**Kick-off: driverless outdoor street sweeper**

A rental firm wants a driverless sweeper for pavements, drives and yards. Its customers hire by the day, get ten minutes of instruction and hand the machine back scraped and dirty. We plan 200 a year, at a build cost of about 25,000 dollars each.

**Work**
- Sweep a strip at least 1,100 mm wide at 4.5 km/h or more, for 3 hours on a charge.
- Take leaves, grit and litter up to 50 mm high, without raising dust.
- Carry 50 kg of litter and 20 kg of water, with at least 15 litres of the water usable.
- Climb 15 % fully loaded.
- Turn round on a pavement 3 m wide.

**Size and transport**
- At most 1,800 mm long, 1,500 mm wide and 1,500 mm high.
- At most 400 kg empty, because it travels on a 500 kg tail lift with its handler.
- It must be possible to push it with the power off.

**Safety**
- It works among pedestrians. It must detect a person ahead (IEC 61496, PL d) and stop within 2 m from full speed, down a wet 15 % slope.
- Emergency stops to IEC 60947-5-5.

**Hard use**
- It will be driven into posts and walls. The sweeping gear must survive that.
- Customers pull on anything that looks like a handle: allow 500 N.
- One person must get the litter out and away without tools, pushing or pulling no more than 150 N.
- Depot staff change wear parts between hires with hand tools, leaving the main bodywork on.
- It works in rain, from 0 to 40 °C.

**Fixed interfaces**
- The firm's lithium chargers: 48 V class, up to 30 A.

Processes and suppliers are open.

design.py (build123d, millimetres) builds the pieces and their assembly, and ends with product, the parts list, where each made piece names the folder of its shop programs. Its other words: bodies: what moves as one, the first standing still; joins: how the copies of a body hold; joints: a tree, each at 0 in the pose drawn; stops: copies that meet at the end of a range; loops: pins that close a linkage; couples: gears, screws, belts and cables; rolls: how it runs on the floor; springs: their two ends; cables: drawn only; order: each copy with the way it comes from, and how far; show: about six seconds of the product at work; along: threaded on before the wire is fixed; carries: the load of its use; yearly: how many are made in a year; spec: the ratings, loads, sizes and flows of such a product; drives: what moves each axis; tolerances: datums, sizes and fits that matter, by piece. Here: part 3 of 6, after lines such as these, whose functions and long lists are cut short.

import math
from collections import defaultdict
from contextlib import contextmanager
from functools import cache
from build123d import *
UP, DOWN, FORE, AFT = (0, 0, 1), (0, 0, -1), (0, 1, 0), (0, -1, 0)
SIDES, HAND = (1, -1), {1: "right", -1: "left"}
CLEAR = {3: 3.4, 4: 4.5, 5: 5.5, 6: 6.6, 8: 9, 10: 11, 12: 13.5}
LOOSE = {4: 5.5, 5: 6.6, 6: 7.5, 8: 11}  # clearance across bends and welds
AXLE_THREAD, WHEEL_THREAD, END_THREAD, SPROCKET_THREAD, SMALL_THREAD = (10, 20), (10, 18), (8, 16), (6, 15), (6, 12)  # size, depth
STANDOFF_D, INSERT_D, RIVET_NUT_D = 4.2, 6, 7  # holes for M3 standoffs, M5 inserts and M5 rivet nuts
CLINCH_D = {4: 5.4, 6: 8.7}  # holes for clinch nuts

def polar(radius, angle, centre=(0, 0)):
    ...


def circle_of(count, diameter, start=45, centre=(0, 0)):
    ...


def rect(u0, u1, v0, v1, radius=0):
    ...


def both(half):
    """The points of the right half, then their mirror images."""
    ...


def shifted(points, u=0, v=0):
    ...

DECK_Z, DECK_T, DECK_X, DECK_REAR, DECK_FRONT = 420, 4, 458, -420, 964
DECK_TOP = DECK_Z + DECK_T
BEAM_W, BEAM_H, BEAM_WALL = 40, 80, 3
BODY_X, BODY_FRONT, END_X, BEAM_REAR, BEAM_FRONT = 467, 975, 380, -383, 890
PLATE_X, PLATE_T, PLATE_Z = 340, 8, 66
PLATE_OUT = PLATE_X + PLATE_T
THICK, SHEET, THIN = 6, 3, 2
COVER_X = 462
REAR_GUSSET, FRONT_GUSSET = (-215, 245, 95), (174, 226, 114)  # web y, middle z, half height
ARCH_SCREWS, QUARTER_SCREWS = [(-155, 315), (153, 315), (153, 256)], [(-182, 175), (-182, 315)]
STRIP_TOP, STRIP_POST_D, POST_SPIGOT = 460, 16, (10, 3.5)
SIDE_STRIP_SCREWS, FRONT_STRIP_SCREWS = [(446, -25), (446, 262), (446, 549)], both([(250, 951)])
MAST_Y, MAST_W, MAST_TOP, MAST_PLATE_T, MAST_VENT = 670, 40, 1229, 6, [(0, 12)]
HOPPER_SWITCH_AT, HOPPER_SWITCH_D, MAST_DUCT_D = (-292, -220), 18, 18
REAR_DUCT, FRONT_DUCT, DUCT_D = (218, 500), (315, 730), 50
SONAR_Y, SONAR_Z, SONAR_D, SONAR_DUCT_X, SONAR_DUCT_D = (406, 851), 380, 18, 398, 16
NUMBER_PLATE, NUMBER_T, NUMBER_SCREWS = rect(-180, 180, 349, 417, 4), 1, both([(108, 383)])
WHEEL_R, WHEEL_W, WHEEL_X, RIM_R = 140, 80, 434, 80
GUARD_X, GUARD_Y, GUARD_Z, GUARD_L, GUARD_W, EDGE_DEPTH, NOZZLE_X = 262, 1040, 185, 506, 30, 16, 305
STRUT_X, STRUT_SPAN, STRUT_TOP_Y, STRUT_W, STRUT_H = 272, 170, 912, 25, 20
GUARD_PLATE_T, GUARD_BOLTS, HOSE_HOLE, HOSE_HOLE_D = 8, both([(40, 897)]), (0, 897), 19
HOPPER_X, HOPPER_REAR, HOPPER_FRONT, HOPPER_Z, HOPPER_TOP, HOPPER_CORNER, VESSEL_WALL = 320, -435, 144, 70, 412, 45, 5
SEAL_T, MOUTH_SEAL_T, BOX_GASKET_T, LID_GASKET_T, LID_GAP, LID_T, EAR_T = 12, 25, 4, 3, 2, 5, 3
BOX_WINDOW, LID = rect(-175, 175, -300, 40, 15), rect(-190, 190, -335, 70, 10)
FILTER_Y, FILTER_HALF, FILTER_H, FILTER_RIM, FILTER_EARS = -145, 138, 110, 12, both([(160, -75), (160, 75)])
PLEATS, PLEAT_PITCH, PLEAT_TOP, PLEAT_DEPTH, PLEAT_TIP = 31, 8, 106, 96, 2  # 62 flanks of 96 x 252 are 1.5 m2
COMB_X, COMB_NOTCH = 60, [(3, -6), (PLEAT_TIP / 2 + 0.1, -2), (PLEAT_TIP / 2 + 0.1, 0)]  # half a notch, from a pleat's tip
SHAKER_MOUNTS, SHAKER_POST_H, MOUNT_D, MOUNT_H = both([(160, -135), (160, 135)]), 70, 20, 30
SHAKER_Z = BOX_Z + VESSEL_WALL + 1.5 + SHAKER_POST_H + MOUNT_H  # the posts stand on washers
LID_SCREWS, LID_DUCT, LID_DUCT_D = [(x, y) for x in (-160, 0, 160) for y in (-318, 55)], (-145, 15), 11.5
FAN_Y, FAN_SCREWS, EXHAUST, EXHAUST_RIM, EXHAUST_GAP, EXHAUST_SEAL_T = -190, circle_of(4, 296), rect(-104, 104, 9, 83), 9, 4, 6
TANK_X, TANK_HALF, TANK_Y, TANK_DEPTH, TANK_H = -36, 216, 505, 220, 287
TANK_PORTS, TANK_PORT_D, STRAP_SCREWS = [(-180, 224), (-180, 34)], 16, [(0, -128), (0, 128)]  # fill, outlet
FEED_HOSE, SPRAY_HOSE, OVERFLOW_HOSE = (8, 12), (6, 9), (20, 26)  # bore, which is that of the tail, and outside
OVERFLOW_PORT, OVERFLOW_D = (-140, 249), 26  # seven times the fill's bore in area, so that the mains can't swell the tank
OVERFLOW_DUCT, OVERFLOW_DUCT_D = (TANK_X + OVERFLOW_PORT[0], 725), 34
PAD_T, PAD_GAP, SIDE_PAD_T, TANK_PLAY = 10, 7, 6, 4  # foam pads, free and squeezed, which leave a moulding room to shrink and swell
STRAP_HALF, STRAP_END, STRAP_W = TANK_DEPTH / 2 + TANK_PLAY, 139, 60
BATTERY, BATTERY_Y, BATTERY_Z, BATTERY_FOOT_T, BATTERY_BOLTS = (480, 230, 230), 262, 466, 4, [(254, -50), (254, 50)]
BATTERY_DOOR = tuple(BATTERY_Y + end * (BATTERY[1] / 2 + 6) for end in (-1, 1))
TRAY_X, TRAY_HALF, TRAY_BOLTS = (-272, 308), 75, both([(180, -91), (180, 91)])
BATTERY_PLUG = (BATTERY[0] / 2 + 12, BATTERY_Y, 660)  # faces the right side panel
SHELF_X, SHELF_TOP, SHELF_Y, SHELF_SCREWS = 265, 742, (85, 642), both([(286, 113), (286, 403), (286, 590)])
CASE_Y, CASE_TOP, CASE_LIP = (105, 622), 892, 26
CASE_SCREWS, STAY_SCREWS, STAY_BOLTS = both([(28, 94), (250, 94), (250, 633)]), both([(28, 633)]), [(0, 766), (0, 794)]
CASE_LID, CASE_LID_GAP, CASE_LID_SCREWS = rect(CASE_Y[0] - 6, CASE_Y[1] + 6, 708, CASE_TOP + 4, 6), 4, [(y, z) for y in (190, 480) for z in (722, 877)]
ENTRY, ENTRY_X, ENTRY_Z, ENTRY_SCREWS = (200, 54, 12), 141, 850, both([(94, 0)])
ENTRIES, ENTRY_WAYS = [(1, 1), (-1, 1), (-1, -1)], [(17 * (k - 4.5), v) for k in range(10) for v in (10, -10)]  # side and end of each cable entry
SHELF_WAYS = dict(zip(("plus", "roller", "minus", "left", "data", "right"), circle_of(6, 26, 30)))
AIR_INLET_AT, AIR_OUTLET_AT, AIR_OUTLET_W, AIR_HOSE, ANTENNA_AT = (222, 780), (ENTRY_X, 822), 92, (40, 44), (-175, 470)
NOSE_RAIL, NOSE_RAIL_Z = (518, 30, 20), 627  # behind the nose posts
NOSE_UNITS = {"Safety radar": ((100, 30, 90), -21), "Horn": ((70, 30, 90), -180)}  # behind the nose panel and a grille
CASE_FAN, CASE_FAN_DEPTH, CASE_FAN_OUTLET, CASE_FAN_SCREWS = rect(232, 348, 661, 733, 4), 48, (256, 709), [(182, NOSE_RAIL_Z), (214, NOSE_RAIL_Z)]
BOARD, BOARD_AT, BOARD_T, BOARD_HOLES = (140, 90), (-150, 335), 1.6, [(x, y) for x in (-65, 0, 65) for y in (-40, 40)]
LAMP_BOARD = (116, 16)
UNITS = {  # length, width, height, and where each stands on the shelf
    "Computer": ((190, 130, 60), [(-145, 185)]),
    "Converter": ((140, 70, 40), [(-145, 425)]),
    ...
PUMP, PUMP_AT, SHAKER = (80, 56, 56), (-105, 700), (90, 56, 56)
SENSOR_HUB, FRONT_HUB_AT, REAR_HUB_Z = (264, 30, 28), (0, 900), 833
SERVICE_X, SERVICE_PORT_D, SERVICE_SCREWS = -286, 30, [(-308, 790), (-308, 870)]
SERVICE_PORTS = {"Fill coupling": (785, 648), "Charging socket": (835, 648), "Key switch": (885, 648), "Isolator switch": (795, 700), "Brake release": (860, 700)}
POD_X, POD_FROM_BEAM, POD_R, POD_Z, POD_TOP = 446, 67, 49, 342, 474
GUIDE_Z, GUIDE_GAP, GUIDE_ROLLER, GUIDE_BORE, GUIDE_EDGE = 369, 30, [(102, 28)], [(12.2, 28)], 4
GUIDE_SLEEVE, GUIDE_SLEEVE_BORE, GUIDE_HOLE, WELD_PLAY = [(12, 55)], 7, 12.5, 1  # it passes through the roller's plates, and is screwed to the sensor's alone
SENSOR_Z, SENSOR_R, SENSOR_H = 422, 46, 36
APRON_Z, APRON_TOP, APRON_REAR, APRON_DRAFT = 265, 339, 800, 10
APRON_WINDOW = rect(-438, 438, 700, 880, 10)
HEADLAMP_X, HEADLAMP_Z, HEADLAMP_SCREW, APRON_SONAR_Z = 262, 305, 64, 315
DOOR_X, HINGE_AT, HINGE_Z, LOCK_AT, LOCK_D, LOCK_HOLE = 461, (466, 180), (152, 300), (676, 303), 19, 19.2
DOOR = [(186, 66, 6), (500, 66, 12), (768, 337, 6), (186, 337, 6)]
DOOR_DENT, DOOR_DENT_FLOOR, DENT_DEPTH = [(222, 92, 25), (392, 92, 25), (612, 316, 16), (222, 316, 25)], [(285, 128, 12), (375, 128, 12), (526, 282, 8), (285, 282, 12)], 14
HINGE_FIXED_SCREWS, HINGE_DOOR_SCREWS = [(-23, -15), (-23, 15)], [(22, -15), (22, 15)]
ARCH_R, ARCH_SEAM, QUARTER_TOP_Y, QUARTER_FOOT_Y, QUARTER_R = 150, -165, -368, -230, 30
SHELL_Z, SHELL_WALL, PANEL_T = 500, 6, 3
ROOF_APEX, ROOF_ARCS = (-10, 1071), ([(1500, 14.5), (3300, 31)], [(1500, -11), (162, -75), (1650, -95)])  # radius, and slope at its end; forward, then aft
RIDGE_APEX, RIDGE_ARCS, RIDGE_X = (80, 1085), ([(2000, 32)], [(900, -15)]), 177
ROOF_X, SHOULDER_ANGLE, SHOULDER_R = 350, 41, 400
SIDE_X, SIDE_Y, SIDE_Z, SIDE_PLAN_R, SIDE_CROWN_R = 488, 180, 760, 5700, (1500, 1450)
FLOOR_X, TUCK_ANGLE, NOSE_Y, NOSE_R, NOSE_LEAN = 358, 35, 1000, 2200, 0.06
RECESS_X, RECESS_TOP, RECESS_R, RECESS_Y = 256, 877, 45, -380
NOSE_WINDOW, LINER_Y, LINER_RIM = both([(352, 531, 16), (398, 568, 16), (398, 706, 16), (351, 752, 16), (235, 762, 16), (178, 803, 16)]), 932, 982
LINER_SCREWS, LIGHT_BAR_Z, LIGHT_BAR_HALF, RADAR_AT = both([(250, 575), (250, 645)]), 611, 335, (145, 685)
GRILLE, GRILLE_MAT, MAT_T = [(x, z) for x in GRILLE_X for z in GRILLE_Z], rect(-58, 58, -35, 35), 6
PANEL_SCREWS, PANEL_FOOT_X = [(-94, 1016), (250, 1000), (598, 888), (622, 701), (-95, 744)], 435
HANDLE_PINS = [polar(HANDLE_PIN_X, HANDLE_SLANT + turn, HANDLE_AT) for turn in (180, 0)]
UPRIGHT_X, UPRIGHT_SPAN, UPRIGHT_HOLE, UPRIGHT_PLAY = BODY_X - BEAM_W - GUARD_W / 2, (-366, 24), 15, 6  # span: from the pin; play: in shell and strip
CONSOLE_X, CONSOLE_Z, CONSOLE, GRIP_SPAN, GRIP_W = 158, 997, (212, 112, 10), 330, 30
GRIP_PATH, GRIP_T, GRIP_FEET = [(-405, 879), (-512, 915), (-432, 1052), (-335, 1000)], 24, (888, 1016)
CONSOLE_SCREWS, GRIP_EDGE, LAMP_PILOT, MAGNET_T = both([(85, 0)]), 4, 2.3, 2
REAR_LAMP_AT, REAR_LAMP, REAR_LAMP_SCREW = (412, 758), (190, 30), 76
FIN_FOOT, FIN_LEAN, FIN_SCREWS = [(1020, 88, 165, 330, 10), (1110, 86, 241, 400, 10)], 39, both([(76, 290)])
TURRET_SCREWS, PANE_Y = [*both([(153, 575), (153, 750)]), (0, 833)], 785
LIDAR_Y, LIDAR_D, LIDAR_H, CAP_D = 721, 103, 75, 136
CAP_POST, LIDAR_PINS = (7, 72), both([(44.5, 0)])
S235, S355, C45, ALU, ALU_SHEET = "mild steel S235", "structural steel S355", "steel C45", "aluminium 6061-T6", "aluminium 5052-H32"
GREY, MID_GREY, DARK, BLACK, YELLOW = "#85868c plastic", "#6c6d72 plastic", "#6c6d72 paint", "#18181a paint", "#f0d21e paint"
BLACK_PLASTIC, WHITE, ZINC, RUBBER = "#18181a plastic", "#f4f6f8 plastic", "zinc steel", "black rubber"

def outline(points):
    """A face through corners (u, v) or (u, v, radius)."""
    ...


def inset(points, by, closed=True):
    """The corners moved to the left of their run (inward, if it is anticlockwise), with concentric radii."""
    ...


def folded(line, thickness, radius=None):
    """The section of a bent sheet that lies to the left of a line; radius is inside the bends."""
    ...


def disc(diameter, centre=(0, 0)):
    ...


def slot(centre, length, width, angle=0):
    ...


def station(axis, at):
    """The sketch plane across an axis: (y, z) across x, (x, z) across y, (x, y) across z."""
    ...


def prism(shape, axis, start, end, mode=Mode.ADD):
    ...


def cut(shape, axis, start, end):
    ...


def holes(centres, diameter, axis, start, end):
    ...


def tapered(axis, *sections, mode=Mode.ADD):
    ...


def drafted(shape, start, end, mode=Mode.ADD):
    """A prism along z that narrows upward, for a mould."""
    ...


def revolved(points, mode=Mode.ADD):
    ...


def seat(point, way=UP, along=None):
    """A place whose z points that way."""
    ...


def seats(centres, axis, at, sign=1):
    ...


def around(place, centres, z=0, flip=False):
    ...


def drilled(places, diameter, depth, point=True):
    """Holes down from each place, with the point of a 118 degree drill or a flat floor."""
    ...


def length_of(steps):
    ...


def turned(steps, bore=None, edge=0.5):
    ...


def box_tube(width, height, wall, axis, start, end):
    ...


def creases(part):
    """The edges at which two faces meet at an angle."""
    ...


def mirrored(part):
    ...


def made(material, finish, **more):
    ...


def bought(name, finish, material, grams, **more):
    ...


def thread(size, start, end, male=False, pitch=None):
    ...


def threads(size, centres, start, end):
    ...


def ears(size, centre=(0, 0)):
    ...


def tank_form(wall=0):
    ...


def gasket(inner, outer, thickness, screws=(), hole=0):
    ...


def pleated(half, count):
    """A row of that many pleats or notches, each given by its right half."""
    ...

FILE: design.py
@bought("pleated polyester panel filter 276 x 276 x 110, 31 pleats at 8, 1.5 m2, with flange and gasket", "#7fb0d8 plastic", "PET", 1200)
def make_panel_filter():  # it is changed from the hopper's bay, without tools
    frame = rect(-FILTER_HALF, FILTER_HALF, -FILTER_HALF, FILTER_HALF, 8)
    low, tip = PLEAT_TOP - PLEAT_DEPTH, PLEAT_TIP / 2
    clean, dusty = [(PLEAT_PITCH / 2 - 0.2, low), (tip, PLEAT_TOP)], [(PLEAT_PITCH / 2 - tip, low - 1), (0.2, PLEAT_TOP - 1)]
    cloth = [(8 - FILTER_HALF, low), *pleated(clean, PLEATS), (FILTER_HALF - 8, low), (FILTER_HALF - 8, low - 1), *pleated(dusty, PLEATS)[::-1], (8 - FILTER_HALF, low - 1)]
    with BuildPart() as panel:
        prism(frame, "z", 0, FILTER_H)
        prism(inset(frame, -FILTER_RIM), "z", -EAR_T, 0)
        prism(Sketch([slot(ear, 44, 28) for ear in FILTER_EARS]), "z", -EAR_T, 0)
        holes(FILTER_EARS, LOOSE[6], "z", -EAR_T, 0)
        cut(inset(frame, FILTER_RIM), "z", -EAR_T, FILTER_H)
        prism(cloth, "x", 8 - FILTER_HALF, FILTER_HALF - 8)
    return panel.part


@bought("flat knurled thumb screw DIN 653 M6 x 12", "stainless steel", "stainless steel 303", 20, threads=[thread(6, (0, 0, 0), (0, 0, -12), True)])
def make_thumb_screw():
    with BuildPart() as screw:
        turned([(24, 5)])
        prism(disc(6), "z", -12, 0)
    return screw.part


def stud_and_socket(stud, height):
    return [thread(6, (0, 0, 0), (0, 0, -stud), True), thread(6, (0, 0, height), (0, 0, height - SMALL_THREAD[1]))]


def pillar(section, stud, height):
    with BuildPart() as post:
        prism(section, "z", 0, height)
        prism(disc(6), "z", -stud, 0)
        cut(disc(6), "z", height - SMALL_THREAD[1], height)
    return post.part


@bought("threaded spacer 10 x 70, M6 male-female, stud 18", ZINC, S235, 48, threads=stud_and_socket(18, SHAKER_POST_H))
def make_shaker_post():
    return pillar(hexagon(10), 18, SHAKER_POST_H)


@bought("rubber mount 20 x 30, 40 Shore A, steel ends M6 male-female", RUBBER, "rubber NR", 22, threads=stud_and_socket(10, MOUNT_H))
def make_shaker_mount():
    return pillar(disc(MOUNT_D), 10, MOUNT_H)


@made(S235, BLACK)
def make_shaker_frame():  # it swings 0.9 on its rubber mounts
    x, y = (size + 12 for size in SHAKER_MOUNTS[1])
    with BuildPart() as frame:
        prism(both([(x - 24, -38, 16), (x - 24, -y, 8), (x, -y, 8), (x, y, 8), (x - 24, y, 8), (x - 24, 38, 16)]), "z", 0, DECK_T)
        holes(SHAKER_MOUNTS, CLEAR[6], "z", 0, DECK_T)
        holes(ears(SHAKER), 4, "z", 0, DECK_T)
    return frame.part


@made(S235, BLACK)
def make_shaker_comb():  # its notches take the tips of the pleats, and shake them
    notches = pleated(COMB_NOTCH, PLEATS - 2)
    (last, low), top = notches[-1], SHAKER_Z - DECK_Z - PLEAT_TOP
    with BuildPart() as comb:
        prism(notches + both([(last + 2, low), (last + 2, top)]), "x", -THIN / 2, THIN / 2)
    return comb.part


@made(ALU_SHEET, "aluminium")
def make_fan_plate():
    with BuildPart() as plate:
        prism(LID, "z", 0, LID_T)
        holes([(0, FAN_Y)], 130, "z", 0, LID_T)
        holes(LID_SCREWS, LOOSE[5], "z", 0, LID_T)
        holes([LID_DUCT], LID_DUCT_D, "z", 0, LID_T)
        holes(shifted(FAN_SCREWS, v=FAN_Y), 5, "z", 0, LID_T)
    return plate.part


FAN = "centrifugal fan with brushless motor and driver, 48 V 200 W, 3000 rpm, Hall encoder, CAN, with flanged outlet"


FAN_REACH = FAN_Y - RECESS_Y - THIN - EXHAUST_GAP


@bought(FAN, BLACK, ALU, 2700)
def make_fan_housing():
    half = EXHAUST[1][0] + 3
    throat = [(0, -78), (120, -78), (FAN_REACH - 10, -half), (FAN_REACH, -half), (FAN_REACH, half), (FAN_REACH - 10, half), (120, 2), (0, 2)]
    with BuildPart() as housing:
        prism(rect(-118, 118, -118, 118, 10), "z", 0, 3)
        prism(disc(228), "z", 0, 86)
        prism(throat, "z", 6, 86)
        prism(inset(EXHAUST, -EXHAUST_RIM), "x", FAN_REACH - 3, FAN_REACH)
        prism(disc(90), "z", 86, 120)
        prism(rect(-55, -40, -10, 10), "z", 95, 113)
        cut(disc(222), "z", 3, 83)
        cut(inset(throat, 3), "z", 9, 83)
        cut(EXHAUST, "x", FAN_REACH - 3, FAN_REACH)
        cut(disc(130), "z", 0, 3)
        cut(disc(12.06), "z", 83, 112)
        holes(FAN_SCREWS, CLEAR[5], "z", 0, 3)
    return housing.part


@bought(FAN, "aluminium", ALU, 500)
def make_fan_impeller():
    with BuildPart() as impeller:
        prism(disc(190), "z", 72, 76)
        prism(disc(12), "z", 76, 111.9)
        prism(Sketch([slot(polar(74, 40 * k), 52, 3, 40 * k + 55) for k in range(9)]), "z", 8, 72)
    return impeller.part


def tank_holes():
    return {TANK_PORT_D: seats(TANK_PORTS, "y", TANK_DEPTH / 2), OVERFLOW_D: seats([OVERFLOW_PORT], "y", TANK_DEPTH / 2)}


@made("HDPE", "#e6e4da plastic")
def make_water_tank():
    with BuildPart() as tank:
        add(tank_form())
        add(tank_form(VESSEL_WALL), mode=Mode.SUBTRACT)
        for diameter, places in tank_holes().items():
            drilled(places, diameter, VESSEL_WALL + 2)
    return tank.part


def tank_fitting(port, tail, bore):
    r = port / 2 + 0.6
    with BuildPart() as fitting:
        revolved([(bore / 2, -10), (r - 1.5, -10), (r + 0.6, -VESSEL_WALL - 0.5), (r, -VESSEL_WALL - 0.5), (r, 0), (port / 2 + 3, 0), (port / 2 + 3, 4), (tail / 2, 4), (tail / 2, 16), (bore / 2, 16)])
    return fitting.part


@bought("push-in tank grommet fitting 16 with 8 mm hose tail", BLACK_PLASTIC, "rubber EPDM", 8)
def make_tank_fitting():
    return tank_fitting(TANK_PORT_D, FEED_HOSE[0], 6)


@bought("push-in tank grommet fitting 26 with 20 mm hose tail", BLACK_PLASTIC, "rubber EPDM", 14)
def make_overflow_fitting():
    return tank_fitting(OVERFLOW_D, OVERFLOW_HOSE[0], 16)


@made("foam", RUBBER)
def make_tank_pad():
    with BuildPart() as pad:
        prism(rect(-STRAP_W / 2, STRAP_W / 2, -85, 85), "z", 0, PAD_T)
    return pad.part


@made("foam", RUBBER)
def make_tank_side_pad():
    with BuildPart() as pad:
        prism(rect(-STRAP_W / 2, STRAP_W / 2, -10, 10), "z", 0, SIDE_PAD_T)
    return pad.part

@made(S235, ZINC)
def make_tank_strap():
    half, end, top = STRAP_HALF, STRAP_END, TANK_H + PAD_GAP
    with BuildPart() as strap:
        prism(folded([(-end, 0), (-half, 0), (-half, top), (half, top), (half, 0), (end, 0)], THIN), "x", -STRAP_W / 2, STRAP_W / 2)
        holes(STRAP_SCREWS, LOOSE[6], "z", 0, THIN)
    return strap.part


# Electrics

def cased_unit(size):
    """A bought unit with two fixing ears and a row of keyed sockets on top."""
    length, width, height = size
    with BuildPart() as unit:
        prism(rect(-length / 2, length / 2, -width / 2, width / 2, 4), "z", 0, height)
        prism(rect(-length / 2 - 13, length / 2 + 13, -12, 12, 3), "z", 0, 3)
        prism(rect(4 - length / 2, length / 2 - 4, -8, 8), "z", height, height + 8)
        holes(ears(size), CLEAR[4], "z", 0, 3)
    return unit.part


@bought("diaphragm water pump 24 V 15 W with strainer and shut-off valve", BLACK_PLASTIC, "PP", 600)
def make_water_pump():
    return cased_unit(PUMP)


@bought("brushless vibration motor 24 V 30 W, 200 N at 3000 rpm, sealed", "aluminium", ALU, 900)
def make_filter_shaker():
    return cased_unit(SHAKER)


@bought("fanless navigation computer 24 V 60 W with inertial unit, camera inputs, Ethernet switch and CAN", BLACK, ALU, 2200)
def make_computer():
    return cased_unit(UNITS["Computer"][0])


@bought("DC-DC converter 48 V to 24 V 360 W, with enable input and fused outputs", "aluminium", ALU, 800)
def make_converter():
    return cased_unit(UNITS["Converter"][0])


@bought("two-channel safety relay 24 V with ten inputs for contacts, coded switches, safety edges and switching outputs, feedback loop and three outputs", "#f0d21e plastic", "PC V0", 340)
def make_safety_relay():
    return cased_unit(UNITS["Safety relay"][0])


@bought("brushless servo driver 48 V, 20 A rated, 50 A peak, with brake output, safe torque off and CAN", "#2c4a7a paint", ALU, 480)
def make_motor_driver():
    return cased_unit(UNITS["Motor driver"][0])


@bought("DC contactor 100 A with precharge and mirror contact, coil 24 V", BLACK_PLASTIC, "PBT-GF30 V0", 450)
def make_contactor():
    return cased_unit(UNITS["Contactor"][0])


@bought("DC-DC converter 48 V to 24 V 120 W", "aluminium", ALU, 300)
def make_lift_converter():
    return cased_unit(UNITS["Lift converter"][0])


@bought("fuse 100 A 80 V in a covered holder", BLACK_PLASTIC, "PBT-GF30 V0", 120)
def make_main_fuse():
    return cased_unit(UNITS["Main fuse"][0])


@bought("fuses 40 A and 15 A, 80 V, in a covered holder", BLACK_PLASTIC, "PBT-GF30 V0", 110)
def make_branch_fuses():
    return cased_unit(UNITS["Branch fuses"][0])


@bought("fused distribution block 60 V 100 A, 8 ways, with return bar", BLACK_PLASTIC, "PBT-GF30 V0", 350)
def make_distribution_block():
    return cased_unit(UNITS["Distribution block"][0])


@bought("three-channel actuator driver 24 V 5 A with CAN", "#2c4a7a paint", ALU, 220)
def make_lift_driver():
    return cased_unit(UNITS["Lift driver"][0])


@bought("cellular router with satellite receiver, 24 V 8 W", BLACK_PLASTIC, "PC", 200)
def make_router():
    return cased_unit(UNITS["Router"][0])


@bought("CAN and 24 V sensor hub, eight fused M12 ports, trunk in and out, IP67", BLACK_PLASTIC, "PBT-GF30 V0", 260)
def make_sensor_hub():
    return cased_unit(SENSOR_HUB)


@bought("sealed junction block 24 V, three circuits, eight ways", BLACK_PLASTIC, "PBT-GF30 V0", 60)
def make_lamp_junction():
    return cased_unit(UNITS["Lamp junction"][0])


@bought("LiFePO4 battery pack 51.2 V 60 Ah, 3072 Wh, with protection (BMS), thermistors and CAN, in a slide-in case, IP65", "#30343a paint", S235, 36000)
def make_battery():
    length, width, height = BATTERY
    end, foot = length / 2, BATTERY_BOLTS[0][0] + 12
    with BuildPart() as pack:
        prism(rect(-end, end, -width / 2, width / 2, 8), "z", 0, height)
        prism(rect(-foot, foot, -70, 70, 4), "z", 0, BATTERY_FOOT_T)
        prism(slot((0, BATTERY_PLUG[2] - BATTERY_Z), 56, 36), "x", end, BATTERY_PLUG[0])
        prism(folded([(end, 45), (end + 40, 45), (end + 40, 155), (end, 155)], 8), "y", -8, 8)  # handle
        holes(BATTERY_BOLTS, LOOSE[6], "z", 0, BATTERY_FOOT_T)
        cut(Sketch([slot((-x - 10, y), 36, 14) for x, y in BATTERY_BOLTS]), "z", 0, BATTERY_FOOT_T)
    return pack.part


@made(ALU_SHEET, "aluminium")
def make_battery_tray():
    top, web, end = BATTERY_Z - DECK_TOP - SHEET, TRAY_HALF - SHEET, TRAY_BOLTS[1][1] + 11
    with BuildPart() as tray:
        prism(folded([(-end, 0), (-web, 0), (-web, top), (web, top), (web, 0), (end, 0)], SHEET, 4), "x", *TRAY_X)
        holes(TRAY_BOLTS, LOOSE[6], "z", 0, SHEET)
        holes(both(BATTERY_BOLTS), CLINCH_D[6], "z", top, top + SHEET)
    return tray.part


SHELF_NUTS = [ear for size, centres in UNITS.values() for centre in centres for ear in ears(size, centre)] + CASE_SCREWS + STAY_SCREWS


@made(ALU_SHEET, "aluminium")
def make_electronics_shelf():
    top, leg, (rear, front) = SHELF_TOP - DECK_TOP - SHEET, SHELF_X - SHEET, SHELF_Y
    with BuildPart() as shelf:
        prism(folded([(-leg - 34, 0), (-leg, 0), (-leg, top), (leg, top), (leg, 0), (leg + 34, 0)], SHEET), "y", rear, front)
        cut(rect(*BATTERY_DOOR, -20, BATTERY_Z + BATTERY[2] + 10 - DECK_TOP, 10), "x", -BODY_X, BODY_X)
        cut(rect(BATTERY_DOOR[1] + 50, front - 50, 45, top - 45, 25), "x", -SHELF_X, SHELF_X)
        holes(shifted(CASE_LID_SCREWS[::2], v=-DECK_TOP), CLINCH_D[6], "x", -SHELF_X, SHELF_X)
        holes(SHELF_SCREWS, LOOSE[6], "z", 0, SHEET)
        holes([REAR_DUCT], DUCT_D, "z", top, top + SHEET)
        holes(SHELF_NUTS, CLINCH_D[4], "z", top, top + SHEET)
        holes(shifted(BOARD_HOLES, *BOARD_AT), STANDOFF_D, "z", top, top + SHEET)
    return shelf.part


def entry_place(side, end):
    return seat((side * ENTRY_X, CASE_Y[end > 0], ENTRY_Z), (0, end, 0))


@made(ALU_SHEET, "aluminium")
def make_electronics_case():
    (rear, front), roof = (CASE_Y[0] + THIN, CASE_Y[1] - THIN), CASE_TOP - THIN
    lip, low, half = SHELF_X - THIN, CASE_TOP - CASE_LIP, AIR_OUTLET_W / 2
    with BuildPart() as case:
        prism(folded([(SHELF_Y[0], SHELF_TOP), (rear, SHELF_TOP), (rear, roof), (front, roof), (front, SHELF_TOP), (SHELF_Y[1], SHELF_TOP)], THIN), "x", -SHELF_X, SHELF_X)
        for side in SIDES:
            cut(rect(side * (lip - 2 * THIN), side * BODY_X, rear + 2 * THIN, front - 2 * THIN), "z", roof, CASE_TOP)
        prism(folded([(-lip, low), (-lip, roof), (lip, roof), (lip, low)], THIN), "y", rear + 3 * THIN, front - 3 * THIN)
        for side, end in ENTRIES:
            wall = CASE_Y[end > 0], CASE_Y[end > 0] - end * THIN
            cut(shifted(rect(-86, 86, -18, 18, 4), side * ENTRY_X, ENTRY_Z), "y", *wall)
            holes(shifted(ENTRY_SCREWS, side * ENTRY_X, ENTRY_Z), CLEAR[4], "y", *wall)
        cut(shifted(rect(-half, half, -half, half, 2), *AIR_OUTLET_AT), "y", CASE_Y[0], rear)
        holes([AIR_INLET_AT], AIR_HOSE[0], "y", front, CASE_Y[1])
        holes([ANTENNA_AT], 22.3, "z", roof, CASE_TOP)
        holes(CASE_SCREWS + STAY_SCREWS, LOOSE[4], "z", SHELF_TOP, SHELF_TOP + THIN)
        holes(CASE_LID_SCREWS[1::2], CLINCH_D[6], "x", -SHELF_X, SHELF_X)
    return case.part


@made(ALU_SHEET, "aluminium")
def make_case_lid():
    with BuildPart() as lid:
        prism(CASE_LID, "z", 0, THIN)
        holes(CASE_LID_SCREWS, LOOSE[6], "z", 0, THIN)
    return lid.part


@made("foam", RUBBER)
def make_case_gasket():
    return gasket(rect(CASE_Y[0] + 10, CASE_Y[1] - 10, SHELF_TOP - 6, CASE_TOP - CASE_LIP - 3, 6), CASE_LID, MAT_T, CASE_LID_SCREWS, CLEAR[12])


@made(S235, ZINC)
def make_shelf_stay():  # it ties the shelf to the mast
    face, foot = MAST_Y - MAST_W / 2, SHELF_TOP + THIN
    with BuildPart() as stay:
        prism(folded([(CASE_Y[1] + SHEET, foot), (face, foot), (face, STAY_BOLTS[1][1] + 12)], DECK_T), "x", -37, 37)
        holes(STAY_SCREWS, LOOSE[4], "z", foot, foot + DECK_T)
        holes(STAY_BOLTS, 5, "y", face - DECK_T, face)
    return stay.part


@bought("split cable entry frame 200 x 54 for leads with plugs, 20 ways with sealing inserts and blanks, IP54", BLACK_PLASTIC, "PA6-GF30 V0", 140, threads=threads(4, ENTRY_SCREWS, 0, 10))
def make_cable_entry():  # inserts and blanks aren't drawn
    length, width, height = ENTRY
    with BuildPart() as entry:
        prism(rect(-length / 2, length / 2, -width / 2, width / 2, 5), "z", 0, height)
        holes(ENTRY_WAYS, 9, "z", 0, height)
        holes(ENTRY_SCREWS, 4, "z", 0, 10)
    return entry.part


@bought("snap-in hose spigot 40 for panel 2", BLACK_PLASTIC, "rubber EPDM", 12)
def make_air_inlet():
    with BuildPart() as spigot:
        add(grommet(AIR_HOSE[0], THIN, 2))
        revolved(rect(AIR_HOSE[0] / 2 - 2, AIR_HOSE[0] / 2, 0, 15))
    return spigot.part


@bought("snap-in outlet filter with mat for cut-out 92 x 92, IP54", BLACK_PLASTIC, "ABS V0", 70)
def make_air_outlet():  # its mat isn't drawn
    window = rect(-AIR_OUTLET_W / 2, AIR_OUTLET_W / 2, -AIR_OUTLET_W / 2, AIR_OUTLET_W / 2, 2)
    with BuildPart() as outlet:
        prism(inset(window, -7), "z", 0, 6)
        prism(window, "z", -8, 0)
        prism(both([(AIR_OUTLET_W / 2, -8), (AIR_OUTLET_W / 2 + 0.6, -THIN)]), "x", -10, 10)
        cut(Sketch([slot((0, 12 * k), 80, 8) for k in range(-3, 4)]), "z", -8, 6)
    return outlet.part


@bought("filter blower 24 V 20 W, 35 m3/h at 250 Pa, with G4 inlet mat and spigot 40, IP54", BLACK_PLASTIC, "PBT-GF30 V0", 320)
def make_case_fan():  # impeller and mat aren't drawn
    (left, z), (right, _) = CASE_FAN_SCREWS
    with BuildPart() as fan:
        prism(CASE_FAN, "y", -CASE_FAN_DEPTH, 0)
        prism([(left - 10, z - 10, 4), (right + 10, z - 10, 4), (right + 10, CASE_FAN[0][1]), (right + 24, CASE_FAN[0][1]), (right + 24, CASE_FAN[2][1]), (left - 10, CASE_FAN[0][1], 4)], "y", -THIN, 0)
        prism(disc(AIR_HOSE[0], CASE_FAN_OUTLET), "y", -CASE_FAN_DEPTH - 15, -CASE_FAN_DEPTH)
        cut(inset(CASE_FAN, THIN), "y", THIN - CASE_FAN_DEPTH, 0)
        holes([CASE_FAN_OUTLET], AIR_HOSE[0] - 2 * THIN, "y", -CASE_FAN_DEPTH - 15, 0)
        holes(CASE_FAN_SCREWS, CLEAR[5], "y", -THIN, 0)
    return fan.part


@bought("cellular and satellite antenna, puck 60, M22 panel thread, IP67", BLACK_PLASTIC, "ASA", 70, threads=[thread(22, (0, 0, 0), (0, 0, -12), True, 1)])
def make_antenna():
    with BuildPart() as antenna:
        revolved([(0, -12), (11, -12), (11, 0), (30, 0), (28, 16, 6), (0, 18)])
    return antenna.part


NOSE_RAIL_Y, NOSE_RAIL_SCREWS = LINER_Y - PLATE_T - NOSE_RAIL[1] / 2, both([(LINER_SCREWS[0][0], 0)])
NOSE_UNIT_SCREWS = [ear for size, x in NOSE_UNITS.values() for ear in ears(size, (x, 0))]


@made("aluminium 6063-T6", "aluminium")
def make_nose_rail():
    length, width, height = NOSE_RAIL
    with BuildPart() as rail:
        box_tube(width, height, THIN, "x", -length / 2, length / 2)
        holes(NOSE_RAIL_SCREWS, LOOSE[5], "y", 0, width)
        holes(NOSE_RAIL_SCREWS, CLEAR[10], "y", -width, 0)  # the screws' heads pass the rear wall
        holes(shifted(CASE_FAN_SCREWS, v=-NOSE_RAIL_Z), RIVET_NUT_D, "y", 0, width)
        holes(NOSE_UNIT_SCREWS, CLEAR[4], "z", 0, height)
        holes(NOSE_UNIT_SCREWS, CLEAR[12], "z", -height, 0)  # the nuts pass the lower wall
    return rail.part


@bought("safety radar 24 V 4 W for persons (IEC 61496, PL d), field 100 degrees wide and 4 m long, two switching outputs, 100 ms, IP67", "#f0d21e plastic", "PBT-GF30", 380)
def make_safety_radar():  # it looks through the plastic of the nose
    return cased_unit(NOSE_UNITS["Safety radar"][0])


@bought("warning horn 24 V 7 W, 100 dB, IP65", BLACK_PLASTIC, "ABS V0", 180)
def make_horn():
    return cased_unit(NOSE_UNITS["Horn"][0])


@made("FR4", "#1d6b3a plastic")
def make_controller_board():  # lacquered against damp after its test
    with BuildPart() as board:
        prism(rect(-BOARD[0] / 2, BOARD[0] / 2, -BOARD[1] / 2, BOARD[1] / 2), "z", 0, BOARD_T)
        holes(BOARD_HOLES, 3.2, "z", 0, BOARD_T)
    return board.part


@made("FR4", WHITE)
def make_lamp_board():
    with BuildPart() as board:
        prism(rect(-LAMP_BOARD[0] / 2, LAMP_BOARD[0] / 2, -LAMP_BOARD[1] / 2, LAMP_BOARD[1] / 2), "z", 0, BOARD_T)
    return board.part


@made(ALU_SHEET, BLACK)
def make_service_bracket():
    along, up = zip(*SERVICE_PORTS.values())
    with BuildPart() as bracket:
        prism(folded([(-36, 0), (THICK, 0), (THICK, max(up) + 26 - DECK_TOP)], THICK, 1.5 * THICK), "y", min(along) - 24, max(along) + 24)
        holes(shifted(SERVICE_PORTS.values(), v=-DECK_TOP), SERVICE_PORT_D + 0.4, "x", 0, THICK)
        holes(shifted(SERVICE_SCREWS, -SERVICE_X), CLEAR[6], "z", 0, THICK)
    return bracket.part


def panel_fitting(bore, tail):
    with BuildPart() as fitting:
        revolved([(tail, -26), (SERVICE_PORT_D / 2, -26), (SERVICE_PORT_D / 2, 0), (20, 0), (20, 10), (bore, 10), (bore, -10), (tail, -10)])
    return fitting.part


PORT_THREAD = [thread(SERVICE_PORT_D, (0, 0, 0), (0, 0, -20), True, 1.5)]


@bought("touch-proof charging socket 60 V 30 A with pilot contact, IP67, M30 panel thread", BLACK_PLASTIC, "PA6-GF30 V0", 70, threads=PORT_THREAD)
def make_charging_socket():
    return panel_fitting(11, 0)


@bought("water quick coupling with check valve, M30 panel thread", "#2c5fb0 plastic", "acetal (POM)", 40, threads=PORT_THREAD)
def make_fill_coupling():
    return panel_fitting(8, 3)


@bought("key switch 60 V 2 A, two positions, M30 panel thread", "stainless steel", "zinc", 90, threads=PORT_THREAD)
def make_key_switch():
    return panel_fitting(3, 0)


@bought("battery isolator switch 60 V 100 A, lockable, M30 panel thread", "#c0281e plastic", "PBT-GF30 V0", 160, threads=PORT_THREAD)
def make_isolator_switch():
    with BuildPart() as fitting:
        revolved([(0, -26), (SERVICE_PORT_D / 2, -26), (SERVICE_PORT_D / 2, 0), (20, 0), (20, 3), (0, 3)])
        prism(slot((0, 0), 38, 9), "z", 3, 14)
    return fitting.part


@bought("key-operated brake release for two Bowden cables, the key coming out only with the brakes on, with NC contact, M30 panel thread", "#f0d21e plastic", "zinc", 150, threads=PORT_THREAD)
def make_brake_release():
    return panel_fitting(3, 0)


@bought("coded magnetic safety switch M18 x 1 with set nut, two channels, on within 8, off beyond 18, IP67", BLACK_PLASTIC, "PBT-GF30", 45, threads=[thread(HOPPER_SWITCH_D, (0, 0, 0), (0, 0, -5), True)])
def make_hopper_switch():  # its face is 5 from the magnet of a latched hopper
    with BuildPart() as switch:
        prism(disc(HOPPER_SWITCH_D), "z", -5, 40)
        prism(circle_of(6, 27), "z", 0, 4)
    return switch.part


def panel_nut(size, height=5):
    with BuildPart() as nut:
        prism(circle_of(8, size + 9), "z", 0, height)
        cut(disc(size), "z", 0, height)
    return nut.part


@bought("panel nut M30 x 1.5", BLACK_PLASTIC, "PA6", 4, threads=[thread(SERVICE_PORT_D, (0, 0, 0), (0, 0, 5), pitch=1.5)])
def make_socket_nut():
    return panel_nut(SERVICE_PORT_D)


@bought("panel nut M22 x 1", BLACK_PLASTIC, "PA6", 3, threads=[thread(22, (0, 0, 0), (0, 0, 5), pitch=1)])
def make_button_nut():
    return panel_nut(22)


def grommet(hole, panel, wall=3):
    r = hole / 2
    with BuildPart() as ring:
        revolved([(r - wall, -panel - 2), (r - 0.6, -panel - 2), (r + 0.6, -panel - 0.5), (r + 0.6, -panel), (r - 0.05, -panel), (r - 0.05, 0), (r + 3, 0), (r + 3, 2), (r - wall, 2)])
    return ring.part


@bought("cable grommet for hole 50, panel 4", RUBBER, "rubber EPDM", 8)
def make_deck_grommet():
    return grommet(DUCT_D, DECK_T)


@bought("slit sealing grommet for hole 50, panel 3, six cables", RUBBER, "rubber EPDM", 14)
def make_shelf_grommet():  # the lips that close on each cable aren't drawn
    with BuildPart() as seal:
        add(grommet(DUCT_D, SHEET, DUCT_D / 2))
        holes(SHELF_WAYS.values(), 9.4, "z", -SHEET - 2, 2)
    return seal.part


@bought("cable grommet for hole 16, panel 4", RUBBER, "rubber EPDM", 2)
def make_small_grommet():
    return grommet(SONAR_DUCT_D, DECK_T)


@bought("hose grommet for hole 34, panel 4", RUBBER, "rubber EPDM", 4)
def make_overflow_grommet():
    return grommet(OVERFLOW_DUCT_D, DECK_T)


@bought("cable grommet for hole 18, panel 3", RUBBER, "rubber EPDM", 2)
def make_beam_grommet():
    return grommet(SONAR_D, BEAM_WALL)


@bought("cable grommet for hole 18, panel 6", RUBBER, "rubber EPDM", 2)
def make_mast_grommet():
    return grommet(MAST_DUCT_D, MAST_PLATE_T)


@bought("sleeve grommet for hole 19, panel 19", RUBBER, "rubber EPDM", 3)
def make_hose_grommet():
    return grommet(HOSE_HOLE_D, 2 * GUARD_PLATE_T + PANEL_T, 2)


@bought("sealing grommet for hole 11.5, panel 5, cable 5", RUBBER, "rubber EPDM", 1)
def make_lid_grommet():
    return grommet(LID_DUCT_D, LID_T, 3.25)


@bought("ultrasonic range sensor 24 V in a push-in rubber decoupling sleeve for hole 18, CAN, IP67", "#c9cbd0 plastic", "rubber EPDM", 20)
def make_ultrasonic_sensor():
    with BuildPart() as sensor:
        revolved([(0, -16), (SONAR_D / 2 - 1, -16), (SONAR_D / 2 + 0.6, -7), (SONAR_D / 2 + 0.2, -7), (SONAR_D / 2 + 0.2, 0), (11.5, 0), (10, 2.5), (0, 2.5)])
    return sensor.part


@bought("corner range sensor 24 V 2 W, 92 x 36, CAN, IP65", "#121216 plastic", "PC", 190, threads=threads(6, [(0, 0)], 0, 14))
def make_corner_sensor():
    with BuildPart() as sensor:
        revolved([(3, 0), (SENSOR_R, 0), (SENSOR_R, 14), (SENSOR_R - 4, 16), (SENSOR_R - 4, 19), (SENSOR_R - 1, 21), (SENSOR_R - 2, SENSOR_H), (0, SENSOR_H), (0, 14), (3, 14)])
    return sensor.part


@bought("emergency stop button, 22 mm panel hole (IEC 60947-5-5), two NC contacts, IP65", "#c0281e plastic", "PC", 50, threads=[thread(22, (0, 0, 0), (0, 0, -16), True, 1)])
def make_stop_button():
    with BuildPart() as button:
        revolved([(0, -36), (11, -36), (11, 0), (14, 0), (14, 4), (9, 4), (9, 8), (19, 8), (19, 15, 4), (0, 17)])
    return button.part


@bought("16-line lidar scanner 24 V 10 W, 103 x 75, Ethernet, IP67", "#101014 plastic", ALU, 830)
def make_lidar():
    with BuildPart() as lidar:
        turned([(LIDAR_D, 10), (LIDAR_D - 3, LIDAR_H - 18), (LIDAR_D, 8)])
        cut(Sketch([slot(pin, 5, 4.1) for pin in LIDAR_PINS]), "z", 0, 6)
    return lidar.part


CAMERA_STEM = 20


@bought("wide-angle camera module, power over coax, IP67", "#121216 plastic", ALU, 45)
def make_camera():
    with BuildPart() as camera:
        revolved([(0, -12), (CAMERA_STEM / 2, -12), (CAMERA_STEM / 2, 0), (14, 0), (14, 20), (10, 20), (8, 17), (0, 19)])
    return camera.part


@bought("front camera module with blue status ring, power over coax, IP67", "#62b4e6 plastic", "PC", 45)
def make_eye_camera():
    with BuildPart() as camera:
        revolved([(0, -14), (CAMERA_STEM / 2, -14), (CAMERA_STEM / 2, 0), (20, 0), (19, 2), (0, 3)])
    return camera.part


@bought("daylight sensor 5 V in a 14 mm lens, IP67", "#1c2430 plastic", "PC", 4)
def make_light_sensor():
    with BuildPart() as sensor:
        revolved([(0, -SHEET), (4.3, -SHEET), (4.3, 0), (7, 0), (6, 1.5), (0, 2.5)])
    return sensor.part


LIGHT_BAR_SCREWS, RADAR_SCREWS = both([(100, 0), (310, 0)]), both([(45, 0)])


@bought("LED light bar 24 V 10 W, 670 x 24, IP67", WHITE, "PC", 320, threads=threads(4, LIGHT_BAR_SCREWS, 0, 10))
def make_light_bar():
    with BuildPart() as bar:
        prism(rect(-LIGHT_BAR_HALF, LIGHT_BAR_HALF, -12, 12, 5), "z", 0, 20)
        fillet(bar.edges().group_by(Axis.Z)[-1], 4)
        holes(LIGHT_BAR_SCREWS, 4, "z", 0, 10)
    return bar.part


@bought("millimetre-wave radar 24 V 4 W, 128 x 92, CAN, IP67", "#cfcac6 plastic", "PBT-GF30", 260, threads=threads(4, RADAR_SCREWS, 0, 10))
def make_radar():
    with BuildPart() as radar:
        prism(rect(-64, 64, -46, 46, 5), "z", 0, 14)
        holes(RADAR_SCREWS, 4, "z", 0, 10)
    return radar.part


CONSOLE_FIELD, KEYPAD = rect(-96, 96, -23, 23, 6), "sealed keypad with five keys and mode switch, 24 V, CAN"


@bought("sealed status display 192 x 46, 24 V 2 W, CAN", "#0c0d12 plastic", "PC", 70)
def make_display():
    with BuildPart() as display:
        prism(CONSOLE_FIELD, "z", 0, 2.5)
    return display.part


@bought(KEYPAD, "#a9abb0 plastic", "PC", 60)
def make_keypad():
    with BuildPart() as keypad:
        prism(CONSOLE_FIELD, "z", 0, 2.5)
        prism(Sketch([disc(17, (-20 + 24 * k, 0)) for k in range(5)]), "z", 2.5, 5)
    return keypad.part


@bought(KEYPAD, BLACK_PLASTIC, "PC", 15)
def make_mode_knob():
    with BuildPart() as knob:
        prism(disc(30), "z", 0, 8)
        prism(slot((0, 0), 28, 9), "z", 8, 18)
    return knob.part


# Lower covers

def side_strip(gaps):
    """The right strip, with its sloping flange cut away over these stretches."""
    edge, knee = BODY_X - 3, PANEL_FOOT_X - 5
    with BuildPart() as strip:
        prism(folded([(edge, DECK_TOP), (edge, STRIP_TOP), (knee, STRIP_TOP), (FLOOR_X - 4, SHELL_Z - 4)], THIN, 4), "y", BEAM_REAR, BEAM_FRONT)
        holes(SIDE_STRIP_SCREWS, LOOSE[6], "z", STRIP_TOP - THIN, STRIP_TOP)
        for gap in gaps:
            cut(rect(0, knee + 4, *gap, 2), "z", DECK_TOP, SHELL_Z)
    return strip.part


UPRIGHT_GAPS = [(y - GUARD_W / 2 - UPRIGHT_PLAY, y + GUARD_W / 2 + UPRIGHT_PLAY) for y, _ in HANDLE_PINS]  # behind the side panels


@made(ALU_SHEET, DARK)
def make_side_strip():  # the battery slides out over it
    return side_strip([(UPRIGHT_GAPS[0][0], BATTERY_DOOR[1]), UPRIGHT_GAPS[1]])


@made(ALU_SHEET, DARK)
def make_left_side_strip():
    return mirrored(side_strip(UPRIGHT_GAPS))


@made(ALU_SHEET, DARK)
def make_front_strip():
    edge, back = BODY_FRONT - 3, LINER_Y + THIN + 1
    with BuildPart() as strip:
        prism(folded([(edge, DECK_TOP), (edge, STRIP_TOP), (back, STRIP_TOP), (back, SHELL_Z - 2)], THIN, 4), "x", -END_X, END_X)
        holes(FRONT_STRIP_SCREWS, LOOSE[6], "z", STRIP_TOP - THIN, STRIP_TOP)
    return strip.part


@made(ALU_SHEET, "#e8ecf0 paint")
def make_number_plate():
    with BuildPart() as plate:
        prism(NUMBER_PLATE, "y", 0, NUMBER_T)
        holes(NUMBER_SCREWS, CLEAR[5], "y", 0, NUMBER_T)
    return plate.part


@made(ALU_SHEET, DARK)
def make_arch_panel():
    with BuildPart() as panel:
        prism(rect(ARCH_SEAM + 1, FRONT_GUSSET[0] - 0.5, HOPPER_Z, APRON_TOP, 2), "z", 0, THIN)
        cut(slot((0, 0), 2 * (ARCH_R + WHEEL_R), 2 * ARCH_R, 90), "z", 0, THIN)
        holes(ARCH_SCREWS, LOOSE[4], "z", 0, THIN)
    return panel.part


@made(ALU_SHEET, DARK)
def make_rear_quarter():
    foot, top = Vector(COVER_X + THIN, QUARTER_FOOT_Y, HOPPER_Z), Vector(COVER_X + THIN, QUARTER_TOP_Y, APRON_TOP)
    slant = (top - foot).normalized()
    with BuildLine(Plane(foot - slant * 200, (1, 0, 0), slant)) as section:
        FilletPolyline((PLATE_OUT + 2 - foot.X, 0), (0, 0), (0, 260), radius=QUARTER_R)
    bounds = Solid.make_box(300, 400, APRON_TOP - HOPPER_Z, Plane((300, ARCH_SEAM - 401, HOPPER_Z)))
    skin = Shell([(Face.extrude(edge, slant * 700) & bounds).face() for edge in section.edges()])
    side_face = skin.faces().sort_by(Axis.X)[-1]
    with BuildPart() as quarter:
        add(Solid.thicken(skin, -THIN * round(side_face.normal_at().X)))
        holes(QUARTER_SCREWS, LOOSE[4], "x", COVER_X - 1, COVER_X + THIN + 1)
    return quarter.part


@made(ALU_SHEET, DARK)
def make_left_rear_quarter():
    return mirrored(make_rear_quarter())


POD_INNER, POD_FLANK, POD_FRONT = END_X - POD_X, BODY_X + THIN - POD_X, BODY_FRONT - BEAM_FRONT - POD_FROM_BEAM


def pod_line():
    """The outside of a corner pod: from the side beam, round the roller's axis, to the front beam."""
    ends = [(POD_FLANK, -POD_FROM_BEAM + 1), (POD_INNER + 0.5, POD_FRONT)]
    start, end = (math.degrees(math.atan2(y, x) + sign * math.acos(POD_R / math.hypot(x, y))) for (x, y), sign in zip(ends, SIDES))
    return [ends[0], (*polar(POD_R / math.cos(math.radians(end - start) / 2), (start + end) / 2), POD_R), ends[1]]


def pod_plate(hole):
    with BuildPart() as plate:
        flank, nose, front = inset(pod_line(), THIN, closed=False)
        prism([(POD_INNER + 3, -POD_FROM_BEAM), (flank[0] - 1, -POD_FROM_BEAM), flank, nose, front], "z", 0, SHEET)
        cut(rect(POD_INNER - 5, POD_INNER + 6, -POD_FROM_BEAM, POD_R), "z", 0, SHEET)
        cut(disc(hole), "z", 0, SHEET)
    return plate.part


@made(S235, DARK)
def make_pod_plate():
    return pod_plate(CLEAR[6])


@made(S235, DARK)
def make_guide_plate():
    return pod_plate(GUIDE_HOLE)


@made(S235, DARK)
def make_pod_cover():
    flank, nose, front = pod_line()
    line = [(flank[0], flank[1] - 16), (*flank, THIN), nose, (*front, 2 * THIN), (front[0], flank[1] + BEAM_W)]
    with BuildPart() as cover:
        prism(line + inset(line, THIN, closed=False)[::-1], "z", POD_Z, POD_TOP)
        for low, height in ((GUIDE_Z - WELD_PLAY, GUIDE_GAP + WELD_PLAY), (SENSOR_Z - WELD_PLAY, SENSOR_H + 3 * WELD_PLAY)):
            start, end = (tuple(Vector(p) + (Vector(nose[:2]) - Vector(p)).normalized() * 12)[:2] for p in (flank, front))
            cut(inset([start, nose, end], -1, closed=False) + inset([start, nose, end], THIN + 1, closed=False)[::-1], "z", low, low + height)
    return cover.part


@made(S235, DARK)
def make_mirrored_pod_cover():
    return mirrored(make_pod_cover())


@made("acetal (POM)", "#c4c6c8 plastic")
def make_guide_roller():
    with BuildPart() as roller:
        turned(GUIDE_ROLLER, GUIDE_BORE, GUIDE_EDGE)
    return roller.part


@made("stainless steel 304", "stainless steel")
def make_guide_sleeve():
    with BuildPart() as sleeve:
        turned(GUIDE_SLEEVE)
        cut(disc(GUIDE_SLEEVE_BORE), "z", 0, length_of(GUIDE_SLEEVE))
    return sleeve.part


@cache
def apron_form(wall=0):
    """The apron's outer body; with its wall taken off, the forming tool."""
    def plan(z):
        return z, inset(rect(-BODY_X, BODY_X, APRON_REAR - 80, BODY_FRONT, 62), (APRON_TOP - z) * math.tan(math.radians(APRON_DRAFT)) + wall)
    with BuildPart() as form:
        extrude(station("z", APRON_TOP + 12) * outline(plan(APRON_TOP + 12)[1]), APRON_Z + wall - APRON_TOP - 12, taper=APRON_DRAFT)
        fillet(form.edges().group_by(Axis.Z)[0], 20 - wall)
    return form.part


def on_apron(x, z):
    return seat((x, BODY_FRONT - (APRON_TOP - z) * math.tan(math.radians(APRON_DRAFT)), z), (0, *polar(1, -APRON_DRAFT)))


def apron_holes():
    lamps = [on_apron(side * HEADLAMP_X, HEADLAMP_Z) for side in SIDES]
    return {
        CLEAR[3]: [screw for lamp in lamps for screw in around(lamp, both([(HEADLAMP_SCREW, 0)]))],
        10: lamps,
        HOSE_HOLE_D: seats(both(shifted([HOSE_HOLE], STRUT_X)), "z", APRON_Z, -1),
        CLEAR[12]: seats(both(shifted(GUARD_BOLTS, STRUT_X)), "z", APRON_Z, -1),  # sleeves take the bolts' load and keep their thread lock off the plastic
        SONAR_D: [on_apron(0, APRON_SONAR_Z)],
    }


@made("ASA", MID_GREY)
def make_front_apron():
    with BuildPart() as apron:
        add(apron_form())
        add(apron_form(PANEL_T), mode=Mode.SUBTRACT)
        prism(rect(-500, 500, APRON_REAR, 1000), "z", APRON_Z, APRON_TOP, Mode.INTERSECT)
        cut(APRON_WINDOW, "z", APRON_Z, APRON_Z + 10)
        for diameter, places in apron_holes().items():
            drilled(places, diameter, PANEL_T + 2)
    return apron.part


LAMP_LEDGE, LAMP_H = 3.5, 9
HEADLAMP = rect(-71, 71, -17, 17, 5)


def lamp_room(face, screw_x):
    """The hollow of a lens, round the ledge for its board and the bosses for its screws"""
    board = rect(-LAMP_BOARD[0] / 2, LAMP_BOARD[0] / 2, -LAMP_BOARD[1] / 2, LAMP_BOARD[1] / 2)
    with BuildPart() as room:
        drafted(face, -4, LAMP_H - PANEL_T)
        cut(outline(inset(board, -1)) - outline(inset(board, 1)), "z", LAMP_LEDGE, LAMP_H)
        with Locations(*both([(screw_x, 0, -4)])):
            Cone(2.6, 2.8, LAMP_H + 4, align=(Align.CENTER, Align.CENTER, Align.MIN), mode=Mode.SUBTRACT)
        with Locations(*both([(screw_x, 0, -4)])):
            Cylinder(LAMP_PILOT / 2, LAMP_H + 2.4, align=(Align.CENTER, Align.CENTER, Align.MIN))
    return room.part


def headlamp_room():
    return lamp_room(outline(inset(HEADLAMP, PANEL_T)), HEADLAMP_SCREW)


@made("PC", WHITE)
def make_headlamp_lens():
    with BuildPart() as lens:
        drafted(outline(HEADLAMP), 0, LAMP_H)
        fillet(lens.edges().group_by(Axis.Z)[-1], 2)
        add(headlamp_room(), mode=Mode.SUBTRACT)
    return lens.part

def door_form(wall=0):
    """The door's forming tool, whose flat lies on x = 0; with wall, the back of the sheet on it."""
    with BuildPart() as form:
        prism(rect(DOOR[0][0] - 30, DOOR[2][0] + 30, DOOR[0][1] - 30, DOOR[2][1] + 30), "x", -wall, 20)
        spread = -wall * math.tan(math.radians(12))
        tapered("x", (-wall, inset(DOOR_DENT, spread)), (-wall - DENT_DEPTH, inset(DOOR_DENT_FLOOR, spread)))
    return form.part


DOOR_SCREWS = [(HINGE_AT[1] + y, z + dz) for z in HINGE_Z for y, dz in HINGE_DOOR_SCREWS]


@made("ASA", MID_GREY)
def make_roller_door():
    with BuildPart() as door:
        add(door_form(PANEL_T))
        add(door_form(), mode=Mode.SUBTRACT)
        prism(DOOR, "x", -30, 1, Mode.INTERSECT)
        holes([LOCK_AT], LOCK_HOLE, "x", -PANEL_T, 0)
        holes(DOOR_SCREWS, CLEAR[4], "x", -PANEL_T, 0)
    return door.part


@made("ASA", MID_GREY)
def make_left_roller_door():
    return mirrored(make_roller_door())


HINGE, LOCK = "concealed corner hinge 50, stainless, tapped M4, stop at 90 degrees", "quarter-turn cam lock with key-locking wing knob, M19 x 1, with detent"


@bought(HINGE, BLACK, "stainless steel 304", 45)
def make_hinge_base():
    with BuildPart() as base:
        prism(rect(-32, -6, -6, -4), "z", -25, 25)
        for side in SIDES:
            prism(rect(-7, 0, -6, -2), "z", side * 13, side * 25)
            prism(rect(0, 10, -2, 2), "z", side * 13, side * 25)
            prism(disc(9), "z", side * 13, side * 25)
        prism(disc(4), "z", -25, 25)
        holes(HINGE_FIXED_SCREWS, CLEAR[4], "y", -6, -4)
    return base.part


@bought(HINGE, BLACK, "stainless steel 304", 45, threads=[thread(4, (-5, y, z), (-9, y, z)) for y, z in HINGE_DOOR_SCREWS])
def make_hinge_leaf():
    with BuildPart() as leaf:
        prism(rect(-9, -5, 7, 32), "z", -25, 25)
        prism([(0, 0), (0, 4), (-5, 5.5), (-5, 8), (-9, 8), (-9, 4)], "z", -12.8, 12.8)
        prism(disc(9), "z", -12.8, 12.8)
        cut(disc(4.08), "z", -25, 25)
        holes(HINGE_DOOR_SCREWS, 4, "x", -9, -5)
    return leaf.part


@bought("panel nut M19 x 1", ZINC, "zinc", 4, threads=[thread(LOCK_D, (0, 0, 0), (0, 0, 3), pitch=1)])
def make_lock_nut():
    return panel_nut(LOCK_D, 3)


@bought(LOCK, BLACK, "zinc", 40, threads=[thread(LOCK_D, (0, 0, 0), (0, 0, -7.4), True, 1)])
def make_lock_body():
    with BuildPart() as body:
        revolved([(6, -7.4), (LOCK_D / 2, -7.4), (LOCK_D / 2, 0), (15, 0), (13, 5), (6, 5)])
    return body.part


@bought(LOCK, BLACK, "zinc", 22, threads=threads(4, [(0, 0)], -10.5, 0))
def make_lock_barrel():
    with BuildPart() as barrel:
        prism(disc(11.9), "z", -7.5, 6)
        prism(rect(-4, 4, -4, 4), "z", -10.5, -7.5)
        prism(slot((0, 0), 30, 7), "z", 5.1, 14)
        cut(disc(4), "z", -10.5, 0)
    return barrel.part


@bought("flat cam 33 for quarter-turn locks, square 8", ZINC, S235, 14)
def make_lock_cam():
    with BuildPart() as cam:
        prism(slot((12, 0), 42, 18), "z", -10.5, -7.5)
        cut(rect(-4.03, 4.03, -4.03, 4.03), "z", -10.5, -7.5)
    return cam.part


# Shell

def swept(section, apex, arcs):
    """The section run along tangent arcs, forward and aft from the apex."""
    solids = []
    for run in arcs:
        plane, slope = Plane((0, *apex), (1, 0, 0), AFT), 0
        for radius, end in run:
            axis = Axis(plane.origin - plane.y_dir * radius, (-math.copysign(1, end), 0, 0))
            solids.append(Solid.revolve(plane * section, abs(end - slope), axis))
            plane = Plane(axis.position + (plane.y_dir * radius).rotate(Axis.X, slope - end), (1, 0, 0), plane.z_dir.rotate(Axis.X, slope - end))
            slope = end
    return solids


@cache
def shell_form(wall=0):
    """The shell's outer body, or the surface that lies wall inside it."""
    with BuildSketch() as roof:
        with BuildLine():
            top = Line((0, -wall), (ROOF_X, -wall))
            edge = JernArc(top @ 1, top % 1, 50 - wall, -SHOULDER_ANGLE)
            shoulder = JernArc(edge @ 1, edge % 1, SHOULDER_R - wall, -30)
            Polyline(shoulder @ 1, (0, (shoulder @ 1).Y), top @ 0)
        make_face()
        mirror(about=Plane.YZ)
        Rectangle(1200, 320, mode=Mode.INTERSECT)
    ridge = outline(inset(both([polar(240, -30, (RIDGE_X, 0)), (RIDGE_X, 0, 40)]), wall))
    tuck = polar(360, TUCK_ANGLE, (FLOOR_X, SHELL_Z))
    with BuildPart() as flank:
        with BuildSketch(Plane((SIDE_X - SIDE_PLAN_R, SIDE_Y, SIDE_Z), AFT, (-1, 0, 0))):
            with BuildLine():
                upper = CenterArc((SIDE_PLAN_R - SIDE_CROWN_R[0], 0), SIDE_CROWN_R[0] - wall, 0, 20)
                lower = CenterArc((SIDE_PLAN_R - SIDE_CROWN_R[1], 0), SIDE_CROWN_R[1] - wall, 0, -20)
                Polyline(upper @ 1, (0, (upper @ 1).Y), (0, (lower @ 1).Y), lower @ 1)
            make_face()
        revolve(axis=Axis((SIDE_X - SIDE_PLAN_R, SIDE_Y, 0), UP), revolution_arc=180)
    with BuildPart() as body:
        add(swept(roof.face(), ROOF_APEX, ROOF_ARCS))
        rim = Wire(body.edges().group_by(Axis.X)[-1])
        rear, front = sorted((rim @ 0, rim @ 1), key=lambda p: p.Y)
        extrude(Face(Wire([*rim.edges(), *Wire.make_polygon([rear, (rear.X, front.Y, rear.Z), front], close=False).edges()])), 2 * rear.X, dir=(-1, 0, 0))
        add(swept(ridge, RIDGE_APEX, RIDGE_ARCS))
        prism(inset(both([(FLOOR_X, SHELL_Z, 40), tuck, (tuck[0], 1200)]), wall), "y", -600, 1300, Mode.INTERSECT)
        add(Solid.make_cylinder(NOSE_R - wall, 900, Plane((0, NOSE_Y - NOSE_R, SHELL_Z), (0, -1, NOSE_LEAN), (0, NOSE_LEAN, 1))), mode=Mode.INTERSECT)
        fillet([e for e in creases(body.part) if (e @ 0.5).Y < -330 and (e @ 0.5).Z < 610 and abs((e @ 0.5).X) < 470], 32 - wall)
        add(flank.part, mode=Mode.INTERSECT)
        add(flank.part.mirror(Plane.YZ), mode=Mode.INTERSECT)
        fillet([e for e in creases(body.part) if (e @ 0.5).Y < 900 and abs((e @ 0.5).X) > 400], 28 - wall)
        fillet([e for e in creases(body.part) if (e @ 0.5).Y < 900], 30 + wall)
        fillet(creases(body.part), 17 - wall)
    return body.part


@cache
def on_shell(axis, centre, sign=1, along=None):
    """The place on the shell's skin that is met from that side, with z along its normal."""
    way = Vector(*(sign * (axis == a) for a in "xyz"))
    point, normal = max(shell_form().find_intersection_points(Axis(station(axis, 0).from_local_coords(centre), way)), key=lambda hit: hit[0].dot(way))
    return seat(point, normal, along)


def square_to_shell(place, centres):
    """The places on the skin under these points of a fitting."""
    hits = [min(shell_form().find_intersection_points(spot.z_axis), key=lambda hit: (hit[0] - spot.position).length) for spot in around(place, centres)]
    return [seat(*hit) for hit in hits]


def from_inside(places, wall=SHELL_WALL):
    return [place * Pos(0, 0, -wall - 0.03) * Rot(180, 0, 0) for place in places]


def lifted(places, height):
    return [place * Pos(0, 0, height) for place in places]


def rear_lamp_place(side):
    spot = on_shell("y", (side * REAR_LAMP_AT[0], REAR_LAMP_AT[1]), -1)
    return seat(spot.position, spot.z_axis.direction, spot.z_axis.direction.cross(Vector(side, 0, 0)))


def rear_lamp_screws(side):
    lamp = rear_lamp_place(side)
    return [seat(spot.position, lamp.z_axis.direction) for spot in square_to_shell(lamp, both([(REAR_LAMP_SCREW, 0)]))]


def console_place():
    return on_shell("y", (CONSOLE_X, CONSOLE_Z), -1)


def console_screws():
    return square_to_shell(console_place(), CONSOLE_SCREWS)


def grip_screws(x):
    return [on_shell("y", (x, z), -1) for z in GRIP_FEET]


def panel_screws(side):
    return [on_shell("x", centre, side) for centre in PANEL_SCREWS]


def turret_screws():
    return [on_shell("z", centre) for centre in TURRET_SCREWS]


def fin_screws():
    return [on_shell("z", centre) for centre in FIN_SCREWS]
